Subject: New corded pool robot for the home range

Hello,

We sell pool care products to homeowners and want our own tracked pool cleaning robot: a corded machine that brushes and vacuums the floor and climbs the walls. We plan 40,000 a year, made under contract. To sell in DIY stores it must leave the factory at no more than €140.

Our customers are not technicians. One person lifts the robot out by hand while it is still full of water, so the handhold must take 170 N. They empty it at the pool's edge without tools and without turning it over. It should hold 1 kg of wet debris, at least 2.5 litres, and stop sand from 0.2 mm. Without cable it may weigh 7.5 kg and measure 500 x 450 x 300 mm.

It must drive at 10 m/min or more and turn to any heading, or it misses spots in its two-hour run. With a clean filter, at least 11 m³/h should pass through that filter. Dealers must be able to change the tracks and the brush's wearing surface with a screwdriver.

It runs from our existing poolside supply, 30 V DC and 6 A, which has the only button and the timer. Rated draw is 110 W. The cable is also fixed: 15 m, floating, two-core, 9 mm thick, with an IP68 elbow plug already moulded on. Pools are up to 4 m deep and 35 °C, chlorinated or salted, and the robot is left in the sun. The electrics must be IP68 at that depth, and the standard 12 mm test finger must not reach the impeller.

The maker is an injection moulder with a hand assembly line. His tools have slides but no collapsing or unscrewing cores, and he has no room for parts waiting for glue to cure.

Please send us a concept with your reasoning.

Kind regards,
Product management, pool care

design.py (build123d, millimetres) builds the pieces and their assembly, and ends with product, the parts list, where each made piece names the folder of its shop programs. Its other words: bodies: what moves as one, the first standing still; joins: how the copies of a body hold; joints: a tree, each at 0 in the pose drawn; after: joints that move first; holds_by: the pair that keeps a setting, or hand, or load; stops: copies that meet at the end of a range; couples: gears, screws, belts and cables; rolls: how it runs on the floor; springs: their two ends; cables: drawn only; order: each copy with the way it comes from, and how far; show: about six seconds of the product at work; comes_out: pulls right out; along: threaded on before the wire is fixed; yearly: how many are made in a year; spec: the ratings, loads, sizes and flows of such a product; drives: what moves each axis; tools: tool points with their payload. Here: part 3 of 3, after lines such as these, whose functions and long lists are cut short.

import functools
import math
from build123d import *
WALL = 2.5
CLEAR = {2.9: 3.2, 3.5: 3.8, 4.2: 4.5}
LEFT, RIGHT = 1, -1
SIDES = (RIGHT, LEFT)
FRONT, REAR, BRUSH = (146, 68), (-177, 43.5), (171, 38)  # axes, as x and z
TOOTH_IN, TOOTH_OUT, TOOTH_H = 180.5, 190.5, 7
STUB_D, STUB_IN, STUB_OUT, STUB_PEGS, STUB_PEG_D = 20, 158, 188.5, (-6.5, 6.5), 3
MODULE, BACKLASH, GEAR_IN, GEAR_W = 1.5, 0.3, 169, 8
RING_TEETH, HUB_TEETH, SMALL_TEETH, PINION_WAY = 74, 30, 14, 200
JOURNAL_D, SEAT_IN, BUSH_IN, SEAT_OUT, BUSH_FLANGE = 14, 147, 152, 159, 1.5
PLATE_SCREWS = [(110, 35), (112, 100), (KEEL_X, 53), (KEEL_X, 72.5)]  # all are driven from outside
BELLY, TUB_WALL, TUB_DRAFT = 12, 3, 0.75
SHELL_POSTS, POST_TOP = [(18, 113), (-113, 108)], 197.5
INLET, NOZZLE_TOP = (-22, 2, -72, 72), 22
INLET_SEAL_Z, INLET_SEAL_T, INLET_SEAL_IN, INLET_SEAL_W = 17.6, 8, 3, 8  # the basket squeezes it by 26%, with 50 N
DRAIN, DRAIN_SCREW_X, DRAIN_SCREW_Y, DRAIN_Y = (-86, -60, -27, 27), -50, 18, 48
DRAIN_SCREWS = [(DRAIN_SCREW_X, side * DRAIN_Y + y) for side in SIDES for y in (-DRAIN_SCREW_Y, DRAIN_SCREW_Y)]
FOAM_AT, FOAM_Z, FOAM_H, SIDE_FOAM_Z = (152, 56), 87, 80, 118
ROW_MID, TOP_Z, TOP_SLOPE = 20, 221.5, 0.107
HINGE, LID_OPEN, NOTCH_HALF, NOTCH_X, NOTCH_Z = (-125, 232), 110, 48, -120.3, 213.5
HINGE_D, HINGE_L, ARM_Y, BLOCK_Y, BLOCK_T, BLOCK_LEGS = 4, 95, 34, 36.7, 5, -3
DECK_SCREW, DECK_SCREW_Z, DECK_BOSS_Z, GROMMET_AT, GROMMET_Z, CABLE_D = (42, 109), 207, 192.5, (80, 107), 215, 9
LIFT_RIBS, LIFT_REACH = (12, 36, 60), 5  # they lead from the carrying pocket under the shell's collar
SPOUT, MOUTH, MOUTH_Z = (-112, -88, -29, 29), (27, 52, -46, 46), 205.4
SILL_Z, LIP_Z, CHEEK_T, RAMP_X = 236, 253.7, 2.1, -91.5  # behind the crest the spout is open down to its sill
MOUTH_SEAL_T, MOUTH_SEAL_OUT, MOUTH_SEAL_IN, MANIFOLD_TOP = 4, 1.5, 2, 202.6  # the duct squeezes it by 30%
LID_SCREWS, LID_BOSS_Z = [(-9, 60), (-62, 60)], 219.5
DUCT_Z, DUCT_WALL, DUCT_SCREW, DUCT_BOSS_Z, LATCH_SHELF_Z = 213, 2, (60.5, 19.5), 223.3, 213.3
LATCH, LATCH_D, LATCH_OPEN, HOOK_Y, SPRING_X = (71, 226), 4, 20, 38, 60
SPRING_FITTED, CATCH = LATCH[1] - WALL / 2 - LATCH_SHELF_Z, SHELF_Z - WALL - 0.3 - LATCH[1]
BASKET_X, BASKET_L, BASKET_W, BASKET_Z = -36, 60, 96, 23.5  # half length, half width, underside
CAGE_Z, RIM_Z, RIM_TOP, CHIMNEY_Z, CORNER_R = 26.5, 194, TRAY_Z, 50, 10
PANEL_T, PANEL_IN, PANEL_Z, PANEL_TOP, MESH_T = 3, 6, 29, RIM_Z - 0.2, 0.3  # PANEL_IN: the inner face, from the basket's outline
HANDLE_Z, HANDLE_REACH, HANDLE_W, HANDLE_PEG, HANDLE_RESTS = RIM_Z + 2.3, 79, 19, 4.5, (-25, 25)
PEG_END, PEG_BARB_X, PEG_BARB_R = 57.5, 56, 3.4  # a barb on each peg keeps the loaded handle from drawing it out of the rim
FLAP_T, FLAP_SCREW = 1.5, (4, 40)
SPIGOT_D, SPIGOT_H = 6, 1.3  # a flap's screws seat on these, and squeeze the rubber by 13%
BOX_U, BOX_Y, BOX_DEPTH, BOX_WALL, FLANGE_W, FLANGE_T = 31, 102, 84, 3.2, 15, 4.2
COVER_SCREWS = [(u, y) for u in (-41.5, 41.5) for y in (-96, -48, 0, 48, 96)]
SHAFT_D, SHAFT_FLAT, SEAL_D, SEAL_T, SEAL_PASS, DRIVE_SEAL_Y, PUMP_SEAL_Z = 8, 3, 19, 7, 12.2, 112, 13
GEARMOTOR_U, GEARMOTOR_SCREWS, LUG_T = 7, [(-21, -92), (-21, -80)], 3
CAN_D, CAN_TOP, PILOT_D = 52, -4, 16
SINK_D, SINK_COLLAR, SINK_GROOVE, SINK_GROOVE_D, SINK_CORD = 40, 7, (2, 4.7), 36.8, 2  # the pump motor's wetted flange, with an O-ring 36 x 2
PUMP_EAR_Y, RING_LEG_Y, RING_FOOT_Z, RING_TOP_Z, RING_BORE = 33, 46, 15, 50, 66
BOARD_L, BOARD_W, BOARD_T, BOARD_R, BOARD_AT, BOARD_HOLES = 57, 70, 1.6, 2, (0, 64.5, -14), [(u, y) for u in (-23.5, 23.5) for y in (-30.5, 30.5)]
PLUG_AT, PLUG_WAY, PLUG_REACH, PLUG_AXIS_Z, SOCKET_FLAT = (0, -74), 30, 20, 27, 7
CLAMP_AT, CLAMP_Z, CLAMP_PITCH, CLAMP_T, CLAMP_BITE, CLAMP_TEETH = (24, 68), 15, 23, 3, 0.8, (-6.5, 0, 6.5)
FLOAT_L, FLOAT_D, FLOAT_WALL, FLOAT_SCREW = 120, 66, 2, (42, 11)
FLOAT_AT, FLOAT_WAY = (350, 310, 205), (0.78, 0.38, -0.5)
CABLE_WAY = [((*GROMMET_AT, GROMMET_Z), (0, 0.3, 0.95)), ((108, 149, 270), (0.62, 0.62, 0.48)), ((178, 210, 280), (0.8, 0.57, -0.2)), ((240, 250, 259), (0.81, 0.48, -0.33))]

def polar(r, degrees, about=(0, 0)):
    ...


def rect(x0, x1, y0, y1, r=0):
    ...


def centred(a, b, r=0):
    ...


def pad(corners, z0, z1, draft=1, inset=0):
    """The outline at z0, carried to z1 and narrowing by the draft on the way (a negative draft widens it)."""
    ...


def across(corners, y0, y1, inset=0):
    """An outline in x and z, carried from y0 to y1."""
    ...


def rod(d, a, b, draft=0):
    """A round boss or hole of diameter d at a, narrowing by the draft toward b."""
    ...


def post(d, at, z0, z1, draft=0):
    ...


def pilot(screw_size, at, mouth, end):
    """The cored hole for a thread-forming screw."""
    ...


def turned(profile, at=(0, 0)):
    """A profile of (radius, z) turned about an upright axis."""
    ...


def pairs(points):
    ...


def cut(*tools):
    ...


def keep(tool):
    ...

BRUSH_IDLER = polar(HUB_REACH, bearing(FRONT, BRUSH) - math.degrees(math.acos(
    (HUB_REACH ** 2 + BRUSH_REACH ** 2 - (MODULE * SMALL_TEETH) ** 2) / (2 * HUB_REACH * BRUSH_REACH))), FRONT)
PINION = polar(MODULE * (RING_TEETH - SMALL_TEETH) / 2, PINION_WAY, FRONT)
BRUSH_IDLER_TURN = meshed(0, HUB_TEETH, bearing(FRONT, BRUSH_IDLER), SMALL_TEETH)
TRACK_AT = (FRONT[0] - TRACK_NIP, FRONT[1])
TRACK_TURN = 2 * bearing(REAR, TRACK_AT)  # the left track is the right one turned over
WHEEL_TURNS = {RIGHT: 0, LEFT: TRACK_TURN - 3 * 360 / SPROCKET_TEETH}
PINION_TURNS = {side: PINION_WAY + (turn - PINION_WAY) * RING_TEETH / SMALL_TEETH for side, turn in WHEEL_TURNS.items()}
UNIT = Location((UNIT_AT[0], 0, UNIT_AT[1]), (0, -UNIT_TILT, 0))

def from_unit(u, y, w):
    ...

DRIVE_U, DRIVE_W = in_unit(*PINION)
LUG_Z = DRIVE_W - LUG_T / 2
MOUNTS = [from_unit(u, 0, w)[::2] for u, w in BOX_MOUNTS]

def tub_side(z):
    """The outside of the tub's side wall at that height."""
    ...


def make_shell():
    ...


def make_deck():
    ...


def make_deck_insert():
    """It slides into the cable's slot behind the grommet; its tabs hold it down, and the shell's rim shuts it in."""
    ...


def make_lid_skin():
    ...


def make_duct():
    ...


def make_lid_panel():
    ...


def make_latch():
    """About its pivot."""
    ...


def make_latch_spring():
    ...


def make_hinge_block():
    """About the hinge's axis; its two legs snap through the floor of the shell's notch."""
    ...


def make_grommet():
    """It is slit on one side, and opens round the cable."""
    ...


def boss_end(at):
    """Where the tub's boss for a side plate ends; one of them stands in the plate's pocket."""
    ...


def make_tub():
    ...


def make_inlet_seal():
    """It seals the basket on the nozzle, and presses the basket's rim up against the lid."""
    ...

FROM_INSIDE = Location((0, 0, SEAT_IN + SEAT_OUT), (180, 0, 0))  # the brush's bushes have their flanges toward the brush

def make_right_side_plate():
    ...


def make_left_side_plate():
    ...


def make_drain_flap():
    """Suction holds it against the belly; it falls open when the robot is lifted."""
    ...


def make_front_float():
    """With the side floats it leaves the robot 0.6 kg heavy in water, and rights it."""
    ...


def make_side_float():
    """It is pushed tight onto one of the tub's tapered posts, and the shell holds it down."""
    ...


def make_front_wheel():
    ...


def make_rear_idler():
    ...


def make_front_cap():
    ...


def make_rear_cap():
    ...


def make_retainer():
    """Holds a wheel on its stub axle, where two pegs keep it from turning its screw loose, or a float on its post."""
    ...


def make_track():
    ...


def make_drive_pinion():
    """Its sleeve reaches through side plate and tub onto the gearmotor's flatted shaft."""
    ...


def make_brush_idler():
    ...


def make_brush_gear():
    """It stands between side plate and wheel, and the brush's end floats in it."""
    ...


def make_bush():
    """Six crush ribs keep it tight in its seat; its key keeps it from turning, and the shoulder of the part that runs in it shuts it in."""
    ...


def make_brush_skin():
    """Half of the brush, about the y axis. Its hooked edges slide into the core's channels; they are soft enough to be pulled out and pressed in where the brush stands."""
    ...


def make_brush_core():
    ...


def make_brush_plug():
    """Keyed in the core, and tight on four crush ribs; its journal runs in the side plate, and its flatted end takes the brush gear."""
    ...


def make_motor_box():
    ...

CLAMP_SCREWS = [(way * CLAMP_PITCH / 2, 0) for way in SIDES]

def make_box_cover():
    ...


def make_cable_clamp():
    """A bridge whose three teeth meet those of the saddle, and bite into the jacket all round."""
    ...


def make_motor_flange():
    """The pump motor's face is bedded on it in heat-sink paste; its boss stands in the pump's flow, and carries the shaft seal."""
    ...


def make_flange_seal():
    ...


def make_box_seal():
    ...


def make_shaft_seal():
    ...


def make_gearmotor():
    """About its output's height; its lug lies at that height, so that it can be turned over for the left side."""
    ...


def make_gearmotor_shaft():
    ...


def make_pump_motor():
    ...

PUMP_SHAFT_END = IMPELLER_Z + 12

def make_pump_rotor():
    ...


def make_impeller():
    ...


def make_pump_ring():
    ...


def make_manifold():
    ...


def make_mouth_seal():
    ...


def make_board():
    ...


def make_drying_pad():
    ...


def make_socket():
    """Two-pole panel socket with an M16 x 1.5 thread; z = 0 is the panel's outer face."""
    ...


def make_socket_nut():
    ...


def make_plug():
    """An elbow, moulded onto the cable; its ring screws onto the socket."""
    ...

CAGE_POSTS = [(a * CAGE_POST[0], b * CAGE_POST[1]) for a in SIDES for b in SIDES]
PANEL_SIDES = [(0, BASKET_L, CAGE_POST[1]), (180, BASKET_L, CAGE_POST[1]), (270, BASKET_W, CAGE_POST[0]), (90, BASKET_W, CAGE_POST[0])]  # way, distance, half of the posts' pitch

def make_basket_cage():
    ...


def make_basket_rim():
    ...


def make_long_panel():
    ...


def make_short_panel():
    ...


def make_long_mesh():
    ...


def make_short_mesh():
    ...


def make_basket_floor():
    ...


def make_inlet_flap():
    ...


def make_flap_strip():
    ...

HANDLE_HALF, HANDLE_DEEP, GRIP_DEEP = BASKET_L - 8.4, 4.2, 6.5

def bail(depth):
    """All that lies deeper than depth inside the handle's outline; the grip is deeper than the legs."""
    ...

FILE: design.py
def make_basket_handle():
    """Upright, about its pivot."""
    with BuildPart() as handle:
        add(bail(0) & pad(centred(60, HANDLE_W / 2), 0, HANDLE_REACH + 1, 0.6) + pad(centred(HANDLE_HALF - 0.1, HANDLE_W / 2), 0, -3.5, 10))
        cut(bail(HANDLE_DEEP))
        # grooves down the legs, and two rows of three-cornered cells along the top
        cut(*(pad(rect(way * 32, way * 60, y - 1, y + 1), 4, HANDLE_REACH + 1, -0.55) - bail(HANDLE_DEEP - 2) for way in SIDES for y in (-5.2, 0, 5.2)))
        cells = [[(x - 3.4, side * 6.8, 0.5), (x + 3.4, side * 6.8, 0.5), (x, side * 1.6, 0.5)] for side in SIDES for x in range(-25, 26, 10)]
        cells += [[(x - 2.6, 0, 0.5), (x, -3.4, 0.5), (x + 2.6, 0, 0.5), (x, 3.4, 0.5)] for x in range(-30, 31, 10)]
        cut(*(pad(cell, HANDLE_REACH - GRIP_DEEP + 2, HANDLE_REACH + 1, -1) for cell in cells))
        add([rod(HANDLE_PEG, (way * (HANDLE_HALF - 1), 0, 0), (way * PEG_END, 0, 0)) for way in SIDES])
        add([across([(-2, 0), (2, 0), (1.9, PEG_BARB_R, 1.8), (-1.9, PEG_BARB_R, 1.8)], PEG_BARB_X, PEG_END).rotate(Axis.Z, 90 * way) for way in SIDES])
    return handle.part


# ---------------------------------------------------------------- Cable float
def egg(depth=0):
    a, b = FLOAT_L / 2 - depth, FLOAT_D / 2 - depth
    arc = Edge.make_ellipse(a, b, start_angle=0, end_angle=180)
    return Solid.revolve(Face(Wire([arc, Edge.make_line((-a, 0), (a, 0))])), 360, Axis.X).rotate(Axis.X, -90)


def float_wells(grow=0):
    return [post(6.4 + 2 * grow, (way * FLOAT_SCREW[0], -FLOAT_SCREW[1]), WALL - grow, 30, -1) for way in SIDES]


def float_key(grow=0):
    """A rib in the crown, which keeps the foam from turning."""
    return pad(centred(12, 0.6), 24 - grow, 35, -1, -grow)


def make_float_half():
    """Two of these are screwed round the cable."""
    bosses = [(way * FLOAT_SCREW[0], FLOAT_SCREW[1]) for way in SIDES]
    with BuildPart() as half:
        add(egg())
        cut(egg(FLOAT_WALL))
        add([feature & egg(FLOAT_WALL / 2) for feature in [post(6.4, at, 0, 30, -1) for at in bosses] + float_wells(1.7) + [float_key()]])
        keep(pad(centred(70, 40), 0, 40, 0))
        cut(*float_wells(), rod(CABLE_D - 0.6, (-70, 0, 0), (70, 0, 0)))
        cut(*(pilot(2.9, at, 0, 16) for at in bosses), *(post(CLEAR[2.9], (x, -y), 0, WALL) for x, y in bosses))
    return half.part


def make_float_core():
    with BuildPart() as core:
        add(egg(FLOAT_WALL + 0.3) & pad(centred(37, 40), 0, 40, 1.5))
        cut(rod(CABLE_D + 1, (-40, 0, 0), (40, 0, 0)), float_key(0.25))
    return core.part


# ---------------------------------------------------------------- Standard parts
def screw(d, length, point=0.8, flange=0):
    """A pan-head screw with a cross recess; the origin is under the head."""
    head, high = (0.95 * d, 0.83 * d) if point else (2.8, 2.4)
    tip = [(0.1 * d, -length), (d / 2, point * d - length)] if point else [(d / 2 - 0.35, -length), (d / 2, 0.36 - length)]
    with BuildPart() as part:
        add(turned([(0, -length), *tip, (d / 2, 0), (head, 0), (head, 0.55 * high), (0.66 * head, high), (0, high)]))
        if flange:
            add(post(flange, (0, 0), 0, 0.8))
        cut(*(pad(centred(a * d, b * d), high, 0.45 * high, 0) for a, b in ((0.5, 0.11), (0.11, 0.5))))
    return part.part


def make_hinge_pin():
    with BuildPart() as pin:
        Cylinder(HINGE_D / 2, HINGE_L, align=(Align.CENTER, Align.CENTER, Align.MIN))
        chamfer(pin.edges().filter_by(GeomType.CIRCLE), 0.4)
    return pin.part


# ---------------------------------------------------------------- Where everything stands
UP, DOWN = (0, 0, 1), (0, 0, -1)

PUMP_UP = tuple(Vector(*from_unit(0, 0, 1)) - Vector(*from_unit(0, 0, 0)))
PUMP_DOWN = tuple(-v for v in PUMP_UP)
BASKET = Location((BASKET_X, 0, 0))
FLOAT = Location(Plane(FLOAT_AT, x_dir=FLOAT_WAY, z_dir=Vector(FLOAT_WAY).cross(Vector(UP)).cross(Vector(FLOAT_WAY))))
FLOAT_UP = tuple(Plane(FLOAT).z_dir)
FLOAT_DOWN = tuple(-v for v in FLOAT_UP)
TURNED_OVER = Rot(180, 0, 0)
BOARD = UNIT * Location(BOARD_AT) * Rot(0, 180, 0)  # it hangs under the cover, parts down
CLAMP = UNIT * Pos(*CLAMP_AT, CLAMP_Z)


def axle(side, at, turn=0):
    """On a cross axis, z outward on that side, turned from +x toward +z."""
    return Location((at[0], 0, at[1])) * Rot(-90 * side, 0, 0) * Rot(0, 0, -side * turn)


def facing(point, way):
    return Location(Plane(point, z_dir=way))


def outward(side):
    return (0, side, 0)


def inward(side):
    return (0, -side, 0)


def panel_place(way, half):
    """A filter panel on the side of the basket that looks that way."""
    return BASKET * Rot(0, 0, way) * Location(Plane((half - PANEL_IN, 0, 0), x_dir=(0, 1, 0), z_dir=(1, 0, 0)))


PANELS = [panel_place(way, out) for way, out, _ in PANEL_SIDES]
LONG_PANELS, SHORT_PANELS = PANELS[:2], PANELS[2:]
RETAINERS = [axle(side, at) * Pos(0, 0, STUB_OUT) for at in (FRONT, REAR) for side in SIDES] + [Pos(*at, FOAM_Z + FOAM_H) for at in pairs([FOAM_AT])]
ON_FACE = Pos(0, 0, WALL)
SCREWS = {  # by size, then by use; all are A4 stainless
    "Screw 3.5 x 13": {
        **{f"gearmotor {side}": [UNIT * Pos(u, -side * y, LUG_Z + LUG_T) for u, y in GEARMOTOR_SCREWS] for side in SIDES},
        "pump": [UNIT * facing((0, side * PUMP_EAR_Y, CAN_TOP - 4), DOWN) for side in SIDES],
        "cover": [UNIT * Pos(*at, BOX_WALL) for at in COVER_SCREWS],
        "ring": [UNIT * Pos(0, side * RING_LEG_Y, RING_FOOT_Z + WALL) for side in SIDES],
        "shell": [facing((*at, POST_TOP - WALL), DOWN) for at in pairs(SHELL_POSTS)],
        "clamp": [CLAMP * Pos(*at, CLAMP_T) for at in CLAMP_SCREWS],
        "deck": [Pos(*at, DECK_SCREW_Z) for at in pairs([DECK_SCREW])],
        "lid": [facing((*at, LID_BOSS_Z - WALL), DOWN) for at in pairs(LID_SCREWS)],
        "rim": [BASKET * Pos(*at, RIM_Z + WALL) for at in CAGE_POSTS],
        "flap": [BASKET * Pos(*at, CHIMNEY_Z + SPIGOT_H + WALL) for at in pairs([FLAP_SCREW])]},
    "Flange screw": {
        "drains": [facing((*at, BELLY - SPIGOT_H), DOWN) for at in DRAIN_SCREWS]},
    "Screw 4.2 x 16": {
        "right axles": [RETAINERS[k] * ON_FACE for k in (0, 2)], "left axles": [RETAINERS[k] * ON_FACE for k in (1, 3)],
        "foam": [place * ON_FACE for place in RETAINERS[4:]],
        **{f"unit {side}": [axle(side, at) * Pos(0, 0, tub_side(at[1]) + 0.03) for at in MOUNTS] for side in SIDES},
        **{f"plate {side}": [axle(side, at) * Pos(0, 0, boss_end(at) + WALL) for at in PLATE_SCREWS] for side in SIDES}},
    "Screw 2.9 x 9.5": {
        "board": [BOARD * Pos(*at, BOARD_T) for at in BOARD_HOLES],
        "duct": [facing((*at, DUCT_BOSS_Z - 2), DOWN) for at in pairs([DUCT_SCREW])],
        "float top": [FLOAT * Pos(way * FLOAT_SCREW[0], -FLOAT_SCREW[1], WALL) for way in SIDES],
        "float bottom": [FLOAT * TURNED_OVER * Pos(way * FLOAT_SCREW[0], -FLOAT_SCREW[1], WALL) for way in SIDES]}}


def screw_places(size):
    return [place for group in SCREWS[size].values() for place in group]


def screws(*uses):
    """The names of the screws of these uses."""
    return [f"{size}-{k + 1}" for size, groups in SCREWS.items() for k, use in enumerate(u for u, group in groups.items() for _ in group) if use in uses]


def copies(name, count):
    return [f"{name}-{k + 1}" for k in range(count)]


def put(names, way=None, travel=30, **more):
    return {"put": [names] if isinstance(names, str) else names, **({"from": way, "travel": travel} if way else {}), **more}


def made(material, finish, **more):
    return {"material": material, "finish": finish, **more}


def cross_axis(name, at, y, **more):
    return {"name": name, "type": "hinge", "on": "frame", "moves": name, "at": [at[0], y, at[1]], "axis": [0, 1, 0], **more}


def unit_way(way):
    return tuple(Vector(*from_unit(*way)) - Vector(*from_unit(0, 0, 0)))


def lead(*points):
    """A red and a black wire in the motor box, through (place, direction, offset of the red one from the place)."""
    return [{"d": 1.6, "finish": colour, "through": [["frame", from_unit(*(Vector(at) + Vector(off) * side)), unit_way(way)] for at, way, off in points]}
            for side, colour in ((1, "red plastic"), (-1, "black plastic"))]


# The board's four plugs all differ. Each is given by its first and its last pin.
SUPPLY_PINS, PUMP_PINS = [(10, -28), (13.96, -28)], [(-16.5, -28), (-8.58, -28)]  # JST VH with two and three ways
DRIVE_PINS = {RIGHT: [(24, -7.5), (24, -5)], LEFT: [(24, 8.5), (24, 13.5)]}  # JST XH with two and three ways


def at_plug(pins):
    red, black = (Vector(BOARD_AT) + Vector(-x, y, -BOARD_T - 10) for x, y in pins)
    return tuple((red + black) / 2), DOWN, tuple((red - black) / 2)


AHEAD, ASTERN, TO_LEFT, TO_RIGHT = (1, 0, 0), (-1, 0, 0), outward(LEFT), outward(RIGHT)
WIRES = [
    *lead(at_plug(SUPPLY_PINS), ((-19, 29, -33), (-1, -1, 0), (0.7, -0.7, 0)), ((-28.3, 8, -23), (0, -1, 0.3), UP), ((-28.3, -12, -19), TO_RIGHT, UP),
          ((-11, -60, -18), (0.6, -1, 0), (0.9, 0.5, 0)), ((*PLUG_AT, BOX_WALL - 12), UP, (2, 0, 0))),
    *lead(at_plug(PUMP_PINS[::-1]), ((*polar(CAN_D / 2, 66), -36), (*polar(-1, 66), 0), (*polar(2, 156), 0))),
    # The gearmotors' leads lie in loops, so that the cover can stand clear of the box while they are plugged in.
    *lead(at_plug(DRIVE_PINS[RIGHT]), ((-15, 60, -35), AHEAD, TO_RIGHT), ((8, 70, -35), AHEAD, TO_RIGHT), ((23, 57, -35), TO_RIGHT, ASTERN), ((28.2, 8, -34), TO_RIGHT, UP),
          ((28.2, -10, -34), TO_RIGHT, UP), ((25, -46, -33), TO_RIGHT, UP), ((16, -56, -33), ASTERN, UP), ((7, -46, -33), TO_LEFT, UP), ((18, -26.5, -47), DOWN, AHEAD),
          ((19, -33, DRIVE_W), TO_RIGHT, (2, 0, 0))),
    *lead(at_plug(DRIVE_PINS[LEFT][::-1]), ((-21, 69, -54), DOWN, AHEAD), ((-21, 61, -80), TO_RIGHT, AHEAD), ((-21, 53, -60), UP, AHEAD), ((-21, 45, -40), TO_RIGHT, AHEAD),
          ((-21, 37, -56), DOWN, AHEAD), ((-13, 27.5, -66), AHEAD, UP), ((-6, 33, DRIVE_W - 5), TO_LEFT, (0, 0, 2)))]


def make_cable():
    """The first three quarters of a metre of the floating cable. It lies slack from its plug round the pump to the clamp, and rises through the grommet."""
    on_float = lambda x: (FLOAT * Pos(x, 0, 0)).position
    (u, y), heading, bend = CLAMP_AT, (*polar(1, PLUG_WAY), 0), 28
    start = (*polar(PLUG_REACH, PLUG_WAY, PLUG_AT), PLUG_AXIS_Z)
    slack = [start, (47, -12.5, PLUG_AXIS_Z), (47, 6, PLUG_AXIS_Z), ((47 + u) / 2, (y - 4) / 2, (PLUG_AXIS_Z + CLAMP_Z) / 2), (u, y - 10, CLAMP_Z), (u, y + 10, CLAMP_Z)]
    slack, risen = [from_unit(*at) for at in slack], from_unit(u, y + 10 + bend, CLAMP_Z + bend)
    points, ways = zip((risen, PUMP_UP), *CABLE_WAY, (on_float(-FLOAT_L / 2), FLOAT_WAY))
    with BuildPart() as cable:
        with BuildLine() as way:
            Spline(slack[:2], tangents=[unit_way(heading), TO_LEFT])
            Line(slack[1:3])
            TangentArc(slack[2:4], tangent=TO_LEFT)
            TangentArc(slack[4], slack[3], tangent=TO_RIGHT)
            Line(slack[4:])
            TangentArc(slack[5], risen, tangent=TO_LEFT)
            Spline(points, tangents=[Vector(w).normalized() for w in ways])
            Line(on_float(-FLOAT_L / 2), on_float(FLOAT_L))
        with BuildSketch(Plane(from_unit(*start), z_dir=unit_way(heading))):
            Circle(CABLE_D / 2)
        sweep(path=way.line)
    return cable.part


GREY, ORANGE, DARK, PALE, TRACK_GREY, WHITE, BLACK, BLUE = (f"{c} plastic" for c in ("#cbccd2", "#ff5a0a", "#3a3d41", "#dadbe2", "#c9cccb", "#eeeeee", "#18181a", "#0a55c8"))
POM = "acetal (POM)"
MADE = {
    "Shell": made("ASA", GREY), "Deck": made("ASA", ORANGE), "Deck insert": made("ASA", ORANGE), "Lid skin": made("ASA", ORANGE), "Lid panel": made("ASA", ORANGE),
    "Duct": made("ABS", GREY), "Latch": made(POM, GREY), "Latch spring": made("stainless steel 304", "stainless steel"), "Hinge block": made(POM, GREY),
    "Grommet": made("rubber EPDM", "black rubber"), "Tub": made("ABS", DARK), "Right side plate": made("ABS", DARK), "Left side plate": made("ABS", DARK),
    "Drain flap": made("rubber EPDM", "black rubber"), "Front float": made("foam", WHITE), "Side float": made("foam", WHITE),
    "Inlet seal": made("foam", "black rubber"), "Mouth seal": made("foam", "black rubber"),
    "Front wheel": made(POM, DARK), "Rear idler": made(POM, "#5c5f63 plastic"), "Front cap": made("ASA", PALE), "Rear cap": made("ASA", PALE),
    "Retainer": made(POM, WHITE), "Track": made("TPU", TRACK_GREY),
    "Drive pinion": made(POM, WHITE), "Brush idler": made(POM, WHITE), "Brush gear": made(POM, WHITE), "Bush": made("HDPE", WHITE),
    "Brush skin": made("TPE", "#b4b6b6 plastic"),
    "Brush core": made("PVC", GREY), "Brush plug": made(POM, TRACK_GREY),
    "Motor box": made("PBT-GF30", BLACK), "Box cover": made("PBT-GF30", BLACK), "Cable clamp": made(POM, "yellow plastic"),
    "Motor flange": made("aluminium 6061-T6", "aluminium"),
    "Impeller": made("PP-GF30", "#e6dcb4 plastic"), "Pump ring": made("ABS", BLACK), "Manifold": made("ABS", BLACK), "Board": made("FR4", "green"),
    "Basket cage": made("PP", BLACK), "Basket rim": made("PP", WHITE), "Basket floor": made("PP", "#d4d6d4 plastic"), "Basket handle": made("PP", WHITE),
    "Long panel": made("PP", BLACK), "Short panel": made("PP", BLACK), "Inlet flap": made("silicone", "#b8bcbc plastic"), "Flap strip": made("PP", WHITE),
    "Float half": made("HDPE", BLUE), "Float core": made("foam", WHITE)}
GEARMOTOR = "DC gear motor 24 V 15 W, 3000 rpm, 19:1, 0.7 N m, 8 mm flatted shaft"
PUMP_MOTOR = "DC motor 24 V 60 W, 2800 rpm, 0.2 N m, 52 mm can, 8 mm flatted shaft"
CABLE = "floating pool cable 2 x 1.5 mm2, 9 mm, 15 m, with moulded-on IP68 two-pole elbow plug, 10 A"
M16, A4 = {"d": 16, "pitch": 1.5}, {"material": "stainless steel 316", "finish": "stainless steel"}
BOUGHT = {
    "Gearmotor": {"bought": GEARMOTOR, "material": "steel", "finish": "zinc steel", "grams": 500},
    "Gearmotor shaft": {"bought": GEARMOTOR, "material": "stainless steel 316", "finish": "stainless steel", "grams": 20},
    "Pump motor": {"bought": PUMP_MOTOR, "material": "steel", "finish": "blackened steel", "grams": 560},
    "Pump rotor": {"bought": PUMP_MOTOR, "material": "stainless steel 316", "finish": "stainless steel", "grams": 280,
                   "threads": [{"male": False, "d": 3, "pitch": 0.5, "from": [0, 0, PUMP_SHAFT_END], "to": [0, 0, PUMP_SHAFT_END - 8]}]},
    "Shaft seal": {"bought": "twin-lip shaft seal 8 x 19 x 7 NBR, stainless spring", "material": "rubber NBR", "finish": "black rubber", "grams": 3},
    "Box seal": {"bought": "O-ring 170 x 2.5 NBR", "material": "rubber NBR", "finish": "black rubber", "grams": 3},
    "Flange seal": {"bought": "O-ring 36 x 2 NBR", "material": "rubber NBR", "finish": "black rubber", "grams": 0.5},
    "Drying pad": {"bought": "self-adhesive desiccant pad 36 x 50 x 8", "material": "felt", "finish": "#c8a070 plastic", "grams": 12},
    "Socket": {"bought": "IP68 two-pole panel socket M16 with a flat, 10 A, with its gasket", "material": "PA6", "finish": WHITE, "grams": 12,
               "threads": [{"male": True, **M16, "from": [0, 0, 0], "to": [0, 0, -12]}, {"male": True, "d": 14, "pitch": 1, "from": [0, 0, 14], "to": [0, 0, 3]}]},
    "Socket nut": {"bought": "lock nut M16 x 1.5, polyamide", "material": "PA6", "finish": WHITE, "grams": 2, "threads": [{"male": False, **M16, "from": [0, 0, 0], "to": [0, 0, 4]}]},
    "Cable": {"bought": CABLE, "material": "TPE", "finish": BLUE, "grams": 45},  # only its first three quarters of a metre are drawn and weighed
    "Plug": {"bought": CABLE, "material": "PA6", "finish": WHITE, "grams": 15,
             "threads": [{"male": False, "d": 14, "pitch": 1, "from": [0, 0, 4], "to": [0, 0, 14]}]},
    "Long mesh": {"bought": "polyester filter mesh 180 micron, 144 x 141", "material": "fabric", "finish": "#c4c6cc plastic", "grams": 2},
    "Short mesh": {"bought": "polyester filter mesh 180 micron, 72 x 141", "material": "fabric", "finish": "#c4c6cc plastic", "grams": 1},
    "Hinge pin": {"bought": f"ISO2338 {HINGE_D}x{HINGE_L}", **A4},
    "Impeller screw": {"bought": "ISO7045 M3x8", **A4},  # with a locking patch
    **{size: {"bought": "TAPPING " + size[6:].replace(" ", ""), **A4} for size in SCREWS if size != "Flange screw"},
    "Flange screw": {"bought": "flange-head screw for plastics 3.5 x 9.5, A4", **A4, "grams": 1.3, "threads": [{"male": True, "d": 3.5, "pitch": -1.3, "from": [0, 0, 0], "to": [0, 0, -9.5]}]}}
WHEEL_Y = (TOOTH_IN + TOOTH_OUT) / 2

product = {
    "name": "Tracked pool-cleaning robot",
    "yearly": 40000,
    "pieces": {**{name: {"folder": name.lower().replace(" ", "_"), **piece} for name, piece in MADE.items()}, **BOUGHT},
    "bodies": {
        "frame": ["Tub-1"],
        "right wheel": ["Front wheel-1", "Front cap-1"], "left wheel": ["Front wheel-2", "Front cap-2"],
        "right idler": ["Rear idler-1", "Rear cap-1"], "left idler": ["Rear idler-2", "Rear cap-2"],
        "right pinion": ["Drive pinion-1", "Gearmotor shaft-1"], "left pinion": ["Drive pinion-2", "Gearmotor shaft-2"],
        "brush idler": ["Brush idler-1"],
        "brush": ["Brush core-1", "Brush gear-1", *copies("Brush plug", 2), *copies("Brush skin", 2)],
        "impeller": ["Pump rotor-1", "Impeller-1", "Impeller screw-1"],
        "lid": ["Lid skin-1", "Lid panel-1", "Duct-1", *screws("lid", "duct")], "latch": ["Latch-1"],
        "basket": ["Basket cage-1", "Basket rim-1", "Basket floor-1", "Inlet flap-1", "Flap strip-1", *screws("rim", "flap"),
                   *(name for piece in ("Long panel", "Short panel", "Long mesh", "Short mesh") for name in copies(piece, 2))],
        "handle": ["Basket handle-1"]},
    "joins": [
        ["Shaft seal-1", "Motor box-1", "press"], ["Shaft seal-2", "Motor box-1", "press"], ["Shaft seal-3", "Motor flange-1", "press"],
        *([f"{a}-{k}", b, "press"] for k in (1, 2) for a, b in (("Side float", "Tub-1"), ("Brush plug", "Brush core-1"))),
        ["Drying pad-1", "Motor box-1", "glue"], ["Inlet seal-1", "Tub-1", "glue"], ["Mouth seal-1", "Manifold-1", "glue"],
        *([f"Bush-{k}", plate, "press"] for k, plate in enumerate(("Right side plate-1", "Left side plate-1") * 2, 1)),
        ["Basket floor-1", "Basket cage-1", "snap"], ["Grommet-1", "Deck-1", "snap"],
        ["Float half-1", "Cable-1", "clamp"], ["Float half-2", "Cable-1", "clamp"],
        *([f"{end} cap-{k}", f"{wheel}-{k}", "snap"] for k in (1, 2) for end, wheel in (("Front", "Front wheel"), ("Rear", "Rear idler"))),
        *([f"{size} mesh-{k}", f"{size} panel-{k}", "weld"] for k in (1, 2) for size in ("Long", "Short")),  # only the frame melts, and runs through the mesh
        *([f"Hinge block-{k}", "Shell-1", "snap"] for k in (1, 2))],
    "joints": [
        cross_axis("right wheel", FRONT, -WHEEL_Y), cross_axis("left wheel", FRONT, WHEEL_Y), cross_axis("right idler", REAR, -WHEEL_Y), cross_axis("left idler", REAR, WHEEL_Y),
        cross_axis("right pinion", PINION, -SEAT_OUT), cross_axis("left pinion", PINION, SEAT_OUT),
        cross_axis("brush idler", BRUSH_IDLER, -GEAR_IN), cross_axis("brush", BRUSH, 0),
        {"name": "impeller", "type": "hinge", "on": "frame", "moves": "impeller", "at": from_unit(0, 0, 0), "axis": PUMP_UP},
        {**cross_axis("lid", HINGE, 0), "axis": [0, -1, 0], "range": [0, LID_OPEN], "after": {"latch": LATCH_OPEN}, "holds_by": "hand"},
        {**cross_axis("latch", LATCH, 0), "on": "lid", "axis": [0, -1, 0], "range": [0, LATCH_OPEN]},
        {"name": "basket", "type": "slide", "on": "frame", "moves": "basket", "at": [BASKET_X, 0, BASKET_Z], "axis": UP, "range": [0, 230], "comes_out": True,
         "after": {"latch": LATCH_OPEN, "lid": LID_OPEN}, "holds_by": "hand"},
        {"name": "handle", "type": "hinge", "on": "basket", "moves": "handle", "at": [BASKET_X, 0, HANDLE_Z], "axis": [-1, 0, 0], "range": [0, 180],
         "after": {"latch": LATCH_OPEN, "lid": LID_OPEN}, "holds_by": "hand"}],
    "stops": [{"joint": "lid", "at": 0, "between": ["Lid skin-1", "Shell-1"]}, {"joint": "lid", "at": LID_OPEN, "between": ["Lid panel-1", "Shell-1"]},
              {"joint": "latch", "at": 0, "between": ["Latch-1", "Lid skin-1"]}, {"joint": "latch", "at": LATCH_OPEN, "between": ["Latch-1", "Duct-1"]},
              {"joint": "basket", "at": 0, "between": ["Basket floor-1", "Inlet seal-1"]},
              *({"joint": "handle", "at": at, "between": ["Basket handle-1", "Basket rim-1"]} for at in (0, 180))],
    "couples": [
        {"follows": "right pinion", "drive": "right wheel", "ratio": RING_TEETH / SMALL_TEETH, "between": ["Drive pinion-1", "Front wheel-1"]},
        {"follows": "left pinion", "drive": "left wheel", "ratio": RING_TEETH / SMALL_TEETH, "between": ["Drive pinion-2", "Front wheel-2"]},
        {"follows": "brush idler", "drive": "right wheel", "ratio": -HUB_TEETH / SMALL_TEETH, "between": ["Brush idler-1", "Front wheel-1"]},
        {"follows": "brush", "drive": "brush idler", "ratio": -1, "between": ["Brush gear-1", "Brush idler-1"]},
        {"follows": "right idler", "drive": "right wheel", "between": ["Rear idler-1", "Front wheel-1"], "belt": "Track-1"},
        {"follows": "left idler", "drive": "left wheel", "between": ["Rear idler-2", "Front wheel-2"], "belt": "Track-2"}],
    "rolls": {"along": [1, 0, 0], "wheels": []},
    "springs": [{"copy": "Latch spring-1", "from": ["lid", [SPRING_X, 0, LATCH_SHELF_Z]], "to": ["latch", [SPRING_X, 0, LATCH_SHELF_Z + SPRING_FITTED]]}],
    "drives": [*({"joint": joint, "by": [f"Gearmotor-{k}", f"Gearmotor shaft-{k}"], "rated": 3, "peak": 3.3, "speed": 179, "brake": False}
                 for k, joint in enumerate(("right wheel", "left wheel"), 1)),  # the bridges' limit of 1 A sets the peak, which the gears bear in a jam
               {"joint": "impeller", "by": ["Pump motor-1", "Pump rotor-1"], "rated": 0.2, "peak": 0.3, "speed": 16800, "brake": False}],
    # Supply: 30 V DC, 6 A at most, from the poolside unit (its button is the stop; it is left out), by the blue cable, plug and socket to J1 and the fuse F1.
    # 30 V rail: pump motor, 24 V by pulses, 3.2 A (held to 5 A), transistor Q1 with driver U6 and shunt R1, J2, red and black wires.
    #            right and left gearmotor, 24 V by pulses, 0.9 A each (held to 1 A), H-bridges U3 and U4 with shunts R2 and R3, J3 and J4, red and black wires.
    # 5 V rail, 15 mA, from U1: the gate driver. 3.3 V rail, 12 mA, from U5: controller U2, gyroscope and accelerometer U7, thermistor R13, all on the board.
    # The controller steers by the gyroscope, reverses on tilt or on a stalled track's current, and stops at 70 C in the box. No brake, encoder or fan.
    "cables": WIRES,
    "order": [
        {"group": "flange", "steps": [put("Motor flange-1"), put("Shaft seal-3", PUMP_UP), put("Flange seal-1", PUMP_UP)]},
        {"group": "cover", "steps": [
            put("Box cover-1"), put("Socket-1", PUMP_UP), put("Socket nut-1", PUMP_DOWN), put("@flange", PUMP_DOWN),
            put(["Pump motor-1", "Pump rotor-1"], PUMP_DOWN, 60), put(screws("pump"), PUMP_DOWN, 90), put("Board-1", PUMP_DOWN, 80), put(screws("board"), PUMP_DOWN, 80)]},
        {"group": "motor unit", "steps": [
            put("Motor box-1"),
            *(step for k, side in enumerate(SIDES, 1) for step in (
                put(f"Shaft seal-{k}", outward(side)), put([f"Gearmotor-{k}", f"Gearmotor shaft-{k}"], path=[(0, -31 * side, 0), tuple(90 * v for v in PUMP_UP)]),
                put(screws(f"gearmotor {side}"), PUMP_UP, 80))),
            put("Drying pad-1", PUMP_UP, 70), put("Box seal-1", PUMP_UP), put("@cover", PUMP_UP, 100), put(screws("cover"), PUMP_UP),
            put("Impeller-1", PUMP_UP), put("Impeller screw-1", PUMP_UP), put("Pump ring-1", PUMP_UP, 50), put(screws("ring"), PUMP_UP, 60)]},
        {"group": "manifold", "steps": [put("Manifold-1"), put("Mouth seal-1", UP)]},
        *({"group": f"{name} plate", "steps": [put(f"{name} side plate-1"), put(f"Bush-{k}", inward(side)), put(f"Bush-{k + 2}", outward(side), 50)]}
          for k, name, side in ((1, "Right", RIGHT), (2, "Left", LEFT))),
        {"group": "roller", "steps": [put("Brush core-1"), put("Brush plug-1", outward(RIGHT)), *(put(name, outward(LEFT), 260) for name in copies("Brush skin", 2)), put("Brush plug-2", outward(LEFT))]},
        # the deck is held over the shell while the cable, its grommet and the insert go into its slot
        {"group": "deck", "steps": [put("Deck-1"), put("Grommet-1", outward(LEFT), 40), put("Deck insert-1", outward(LEFT))]},
        *({"group": f"{size} filter {k}", "steps": [put(f"{size} panel-{k}"), put(f"{size} mesh-{k}", tuple(Plane(place).z_dir))]}
          for size, places in (("Long", LONG_PANELS), ("Short", SHORT_PANELS)) for k, place in enumerate(places, 1)),
        {"group": "basket floor", "steps": [put("Basket floor-1"), put("Inlet flap-1", UP), put("Flap strip-1", UP), put(screws("flap"), UP)]},
        {"group": "basket rim", "steps": [put("Basket rim-1"), put("Basket handle-1", DOWN, 110, turn={"at": [BASKET_X, 0, HANDLE_Z], "axis": [-1, 0, 0], "angle": 90})]},
        {"group": "basket", "steps": [
            put("Basket cage-1"), *(put(f"@{size} filter {k}", UP, 170) for size in ("Long", "Short") for k in (1, 2)),
            put("@basket rim", UP), put(screws("rim"), UP), put("@basket floor", DOWN, 40)]},
        {"group": "lid", "steps": [
            put("Lid skin-1"), put("Latch-1", DOWN), put("Latch spring-1", DOWN), put("Duct-1", DOWN, 50), put(screws("duct"), DOWN), put("Lid panel-1", DOWN, 60), put(screws("lid"), DOWN, 40),
            put("Hinge pin-1", outward(LEFT), HINGE_L), put("Hinge block-1", outward(RIGHT), 15), put("Hinge block-2", outward(LEFT), 15)]},
        put("Tub-1"), put(copies("Drain flap", 2), DOWN), put(screws("drains"), DOWN), put("Inlet seal-1", UP, 200),
        put("@motor unit", UP, 220), *(put(screws(f"unit {side}"), outward(side), 40) for side in SIDES), put("@manifold", PUMP_UP, 80),
        put("Front float-1", UP, 120), put(["Retainer-5", "Retainer-6"], UP, 60), put(screws("foam"), UP, 80), put(copies("Side float", 2), UP, 100),
        put("@Right plate", outward(RIGHT), 40), put(screws(f"plate {RIGHT}"), outward(RIGHT), 50), put("@roller", outward(LEFT), 340),
        put("@Left plate", outward(LEFT), 60), put(screws(f"plate {LEFT}"), outward(LEFT), 50), put("Brush gear-1", outward(RIGHT)), put("Brush idler-1", outward(RIGHT)),
        *(step for k, side, axles in ((1, RIGHT, "right axles"), (2, LEFT, "left axles")) for step in (
            put(f"Drive pinion-{k}", outward(side), 80), put([f"Front wheel-{k}", f"Rear idler-{k}"], outward(side), 40), put([f"Retainer-{k}", f"Retainer-{k + 2}"], outward(side)),
            put(screws(axles), outward(side)), put(f"Track-{k}", outward(side), 50), put([f"Front cap-{k}", f"Rear cap-{k}"], outward(side)))),
        put("Shell-1", UP, 160), put(screws("shell"), DOWN, 220),
        # the cable is plugged in and clamped last, through the top opening
        put(["Plug-1", "Cable-1"], PUMP_UP, 140), put("Cable clamp-1", PUMP_UP, 110), put(screws("clamp"), PUMP_UP, 110),
        put("@deck", path=[(-LIFT_REACH - 0.3, 0, LIFT_REACH * TOP_SLOPE), (0, 0, 80)]), put(screws("deck"), UP),
        put("@basket", UP, 230), put("@lid", UP, 90),
        put("Float core-1", FLOAT_UP, 50), put("Float core-2", FLOAT_DOWN, 50), put("Float half-1", FLOAT_UP, 50), put("Float half-2", FLOAT_DOWN, 50),
        put(screws("float top"), FLOAT_UP, 50), put(screws("float bottom"), FLOAT_DOWN, 50)],
    "show": [{"move": {"right wheel": 270, "left wheel": 270, "roll": 300, "impeller": 2880}, "seconds": 1.6, "steady": True},
             {"move": {"right wheel": 450, "left wheel": 90, "impeller": 5040}, "seconds": 1.1, "steady": True},
             {"move": {"right wheel": 180, "left wheel": -180, "roll": 0, "impeller": 7920}, "seconds": 1.6, "steady": True},
             {"move": {"latch": LATCH_OPEN}, "seconds": 0.4}, {"move": {"lid": LID_OPEN}, "seconds": 1}, {"move": {"handle": 90, "latch": 0}, "seconds": 0.6}, {"move": {"basket": 200}, "seconds": 1}],
    "tools": [{"on": "Basket floor-1", "at": [BASKET_X, 0, CAGE_Z], "payload_kg": 1}],  # wet debris; an estimate
    "spec": {"grams": 6500, "volts": 30, "watts": 110, "ip": 68,  # only the motor box is sealed; the rest is flooded
             "loads": [{"on": "Deck-1", "newtons": 170, "way": UP, "at": [135, 0, 195]}],  # lifted by the carrying pocket, full of water
             "work": [{"drive": "latch", "by": "finger", "out": "latch", "travel": LATCH_OPEN}],
             "flows": [{"of": "water", "bar": 0.1, "in": [(INLET[0] + INLET[1]) / 2, 0, BELLY + 3], "out": [(SPOUT[0] + SPOUT[1]) / 2, 0, SILL_Z], "bore": 18}]}}

if __name__ == "__main__":
    wheel, idler, front_cap, rear_cap, belt, retainer = make_front_wheel(), make_rear_idler(), make_front_cap(), make_rear_cap(), make_track(), make_retainer()
    bush, pinion, brush_skin, brush_plug = make_bush(), make_drive_pinion(), make_brush_skin(), make_brush_plug()
    hinge_block, drain_flap, side_float, shaft_seal = make_hinge_block(), make_drain_flap(), make_side_float(), make_shaft_seal()
    float_half, float_core, gearmotor, gearmotor_shaft = make_float_half(), make_float_core(), make_gearmotor(), make_gearmotor_shaft()
    long_panel, short_panel, long_mesh, short_mesh = make_long_panel(), make_short_panel(), make_long_mesh(), make_short_mesh()
    long_screw, short_screw, thick_screw, thin_screw = screw(3.5, 13), screw(3.5, 9.5, flange=9), screw(4.2, 16), screw(2.9, 9.5)
    wheels, pinions = [axle(side, FRONT, WHEEL_TURNS[side]) for side in SIDES], [axle(side, PINION, PINION_TURNS[side]) for side in SIDES]
    assembly = Compound(children=[
        Location() * make_tub(),  # Tub-1

        Location() * make_shell(),  # Shell-1
        Location() * make_deck(),  # Deck-1
        Location() * make_deck_insert(),  # Deck insert-1
        Location((*GROMMET_AT, GROMMET_Z)) * make_grommet(),  # Grommet-1
        Location() * make_lid_skin(),  # Lid skin-1
        Location() * make_lid_panel(),  # Lid panel-1
        Location() * make_duct(),  # Duct-1
        Location((LATCH[0], 0, LATCH[1])) * make_latch(),  # Latch-1
        Location((SPRING_X, 0, LATCH_SHELF_Z)) * make_latch_spring(),  # Latch spring-1
        *[axle(RIGHT, HINGE) * Pos(0, 0, -side * (BLOCK_Y + BLOCK_T / 2)) * hinge_block for side in SIDES],  # Hinge block
        axle(RIGHT, HINGE) * Pos(0, 0, -HINGE_L / 2) * make_hinge_pin(),  # Hinge pin-1
        axle(RIGHT, (0, 0)) * make_right_side_plate(),  # Right side plate-1
        axle(LEFT, (0, 0)) * make_left_side_plate(),  # Left side plate-1
        *[Pos(0, side * DRAIN_Y, BELLY - FLAP_T) * drain_flap for side in SIDES],  # Drain flap
        Pos(0, 0, INLET_SEAL_Z) * make_inlet_seal(),  # Inlet seal-1
        Pos(0, 0, FOAM_Z) * make_front_float(),  # Front float-1
        *[Pos(*at) * side_float for at in pairs(SHELL_POSTS[:1])],  # Side float
        *[place * wheel for place in wheels],  # Front wheel
        *[place * front_cap for place in wheels],  # Front cap
        *[axle(side, REAR) * idler for side in SIDES],  # Rear idler
        *[axle(side, REAR) * rear_cap for side in SIDES],  # Rear cap
        *[place * belt for place in (axle(RIGHT, TRACK_AT), axle(LEFT, TRACK_AT, TRACK_TURN))],  # Track
        *[place * retainer for place in RETAINERS],  # Retainer
        *[place * bush for place in [axle(side, BRUSH) * FROM_INSIDE for side in SIDES] + [axle(side, PINION) for side in SIDES]],  # Bush
        *[place * pinion for place in pinions],  # Drive pinion
        axle(RIGHT, BRUSH_IDLER, BRUSH_IDLER_TURN) * make_brush_idler(),  # Brush idler-1
        axle(RIGHT, BRUSH) * make_brush_gear(),  # Brush gear-1
        axle(RIGHT, BRUSH) * make_brush_core(),  # Brush core-1
        *[axle(side, BRUSH) * brush_plug for side in SIDES],  # Brush plug
        *[Location((BRUSH[0], 0, BRUSH[1]), (0, turn, 0)) * brush_skin for turn in (0, 180)],  # Brush skin
        UNIT * make_motor_box(),  # Motor box-1
        UNIT * make_box_cover(),  # Box cover-1
        UNIT * make_motor_flange(),  # Motor flange-1
        UNIT * Pos(0, 0, sum(SINK_GROOVE) / 2) * make_flange_seal(),  # Flange seal-1
        UNIT * make_box_seal(),  # Box seal-1
        *[place * shaft_seal for place in [axle(side, PINION) * Pos(0, 0, DRIVE_SEAL_Y - SEAL_T) for side in SIDES] + [UNIT * Pos(0, 0, PUMP_SEAL_Z - SEAL_T)]],  # Shaft seal
        *[UNIT * Pos(0, 0, DRIVE_W) * place * gearmotor for place in (Location(), TURNED_OVER)],  # Gearmotor
        *[place * gearmotor_shaft for place in pinions],  # Gearmotor shaft
        UNIT * make_pump_motor(),  # Pump motor-1
        UNIT * make_pump_rotor(),  # Pump rotor-1
        UNIT * make_impeller(),  # Impeller-1
        UNIT * Pos(0, 0, PUMP_SHAFT_END + WALL) * screw(3, 8, 0),  # Impeller screw-1
        UNIT * make_pump_ring(),  # Pump ring-1
        UNIT * make_manifold(),  # Manifold-1
        Pos(0, 0, MANIFOLD_TOP) * make_mouth_seal(),  # Mouth seal-1
        BOARD * make_board(),  # Board-1
        UNIT * Location((-BOX_U, -50, 0), (0, -0.75, 0)) * Location((0, 0, -42), (0, 90, 0)) * make_drying_pad(),  # Drying pad-1
        UNIT * Pos(*PLUG_AT, BOX_WALL) * make_socket(),  # Socket-1
        UNIT * Pos(*PLUG_AT, -4) * make_socket_nut(),  # Socket nut-1
        UNIT * Pos(*PLUG_AT, BOX_WALL) * make_plug(),  # Plug-1
        CLAMP * make_cable_clamp(),  # Cable clamp-1
        BASKET * make_basket_cage(),  # Basket cage-1
        BASKET * make_basket_rim(),  # Basket rim-1
        BASKET * make_basket_floor(),  # Basket floor-1
        BASKET * Pos(0, 0, CHIMNEY_Z) * make_inlet_flap(),  # Inlet flap-1
        BASKET * Pos(0, 0, CHIMNEY_Z + SPIGOT_H) * make_flap_strip(),  # Flap strip-1
        BASKET * Pos(0, 0, HANDLE_Z) * Rot(90, 0, 0) * make_basket_handle(),  # Basket handle-1
        *[place * long_panel for place in LONG_PANELS],  # Long panel
        *[place * short_panel for place in SHORT_PANELS],  # Short panel
        *[place * Pos(0, 0, PANEL_T) * long_mesh for place in LONG_PANELS],  # Long mesh
        *[place * Pos(0, 0, PANEL_T) * short_mesh for place in SHORT_PANELS],  # Short mesh
        *[place * float_half for place in (FLOAT, FLOAT * TURNED_OVER)],  # Float half
        *[place * float_core for place in (FLOAT, FLOAT * TURNED_OVER)],  # Float core
        Location() * make_cable(),  # Cable-1
        *[place * long_screw for place in screw_places("Screw 3.5 x 13")],  # Screw 3.5 x 13
        *[place * short_screw for place in screw_places("Flange screw")],  # Flange screw
        *[place * thick_screw for place in screw_places("Screw 4.2 x 16")],  # Screw 4.2 x 16
        *[place * thin_screw for place in screw_places("Screw 2.9 x 9.5")],  # Screw 2.9 x 9.5
    ])
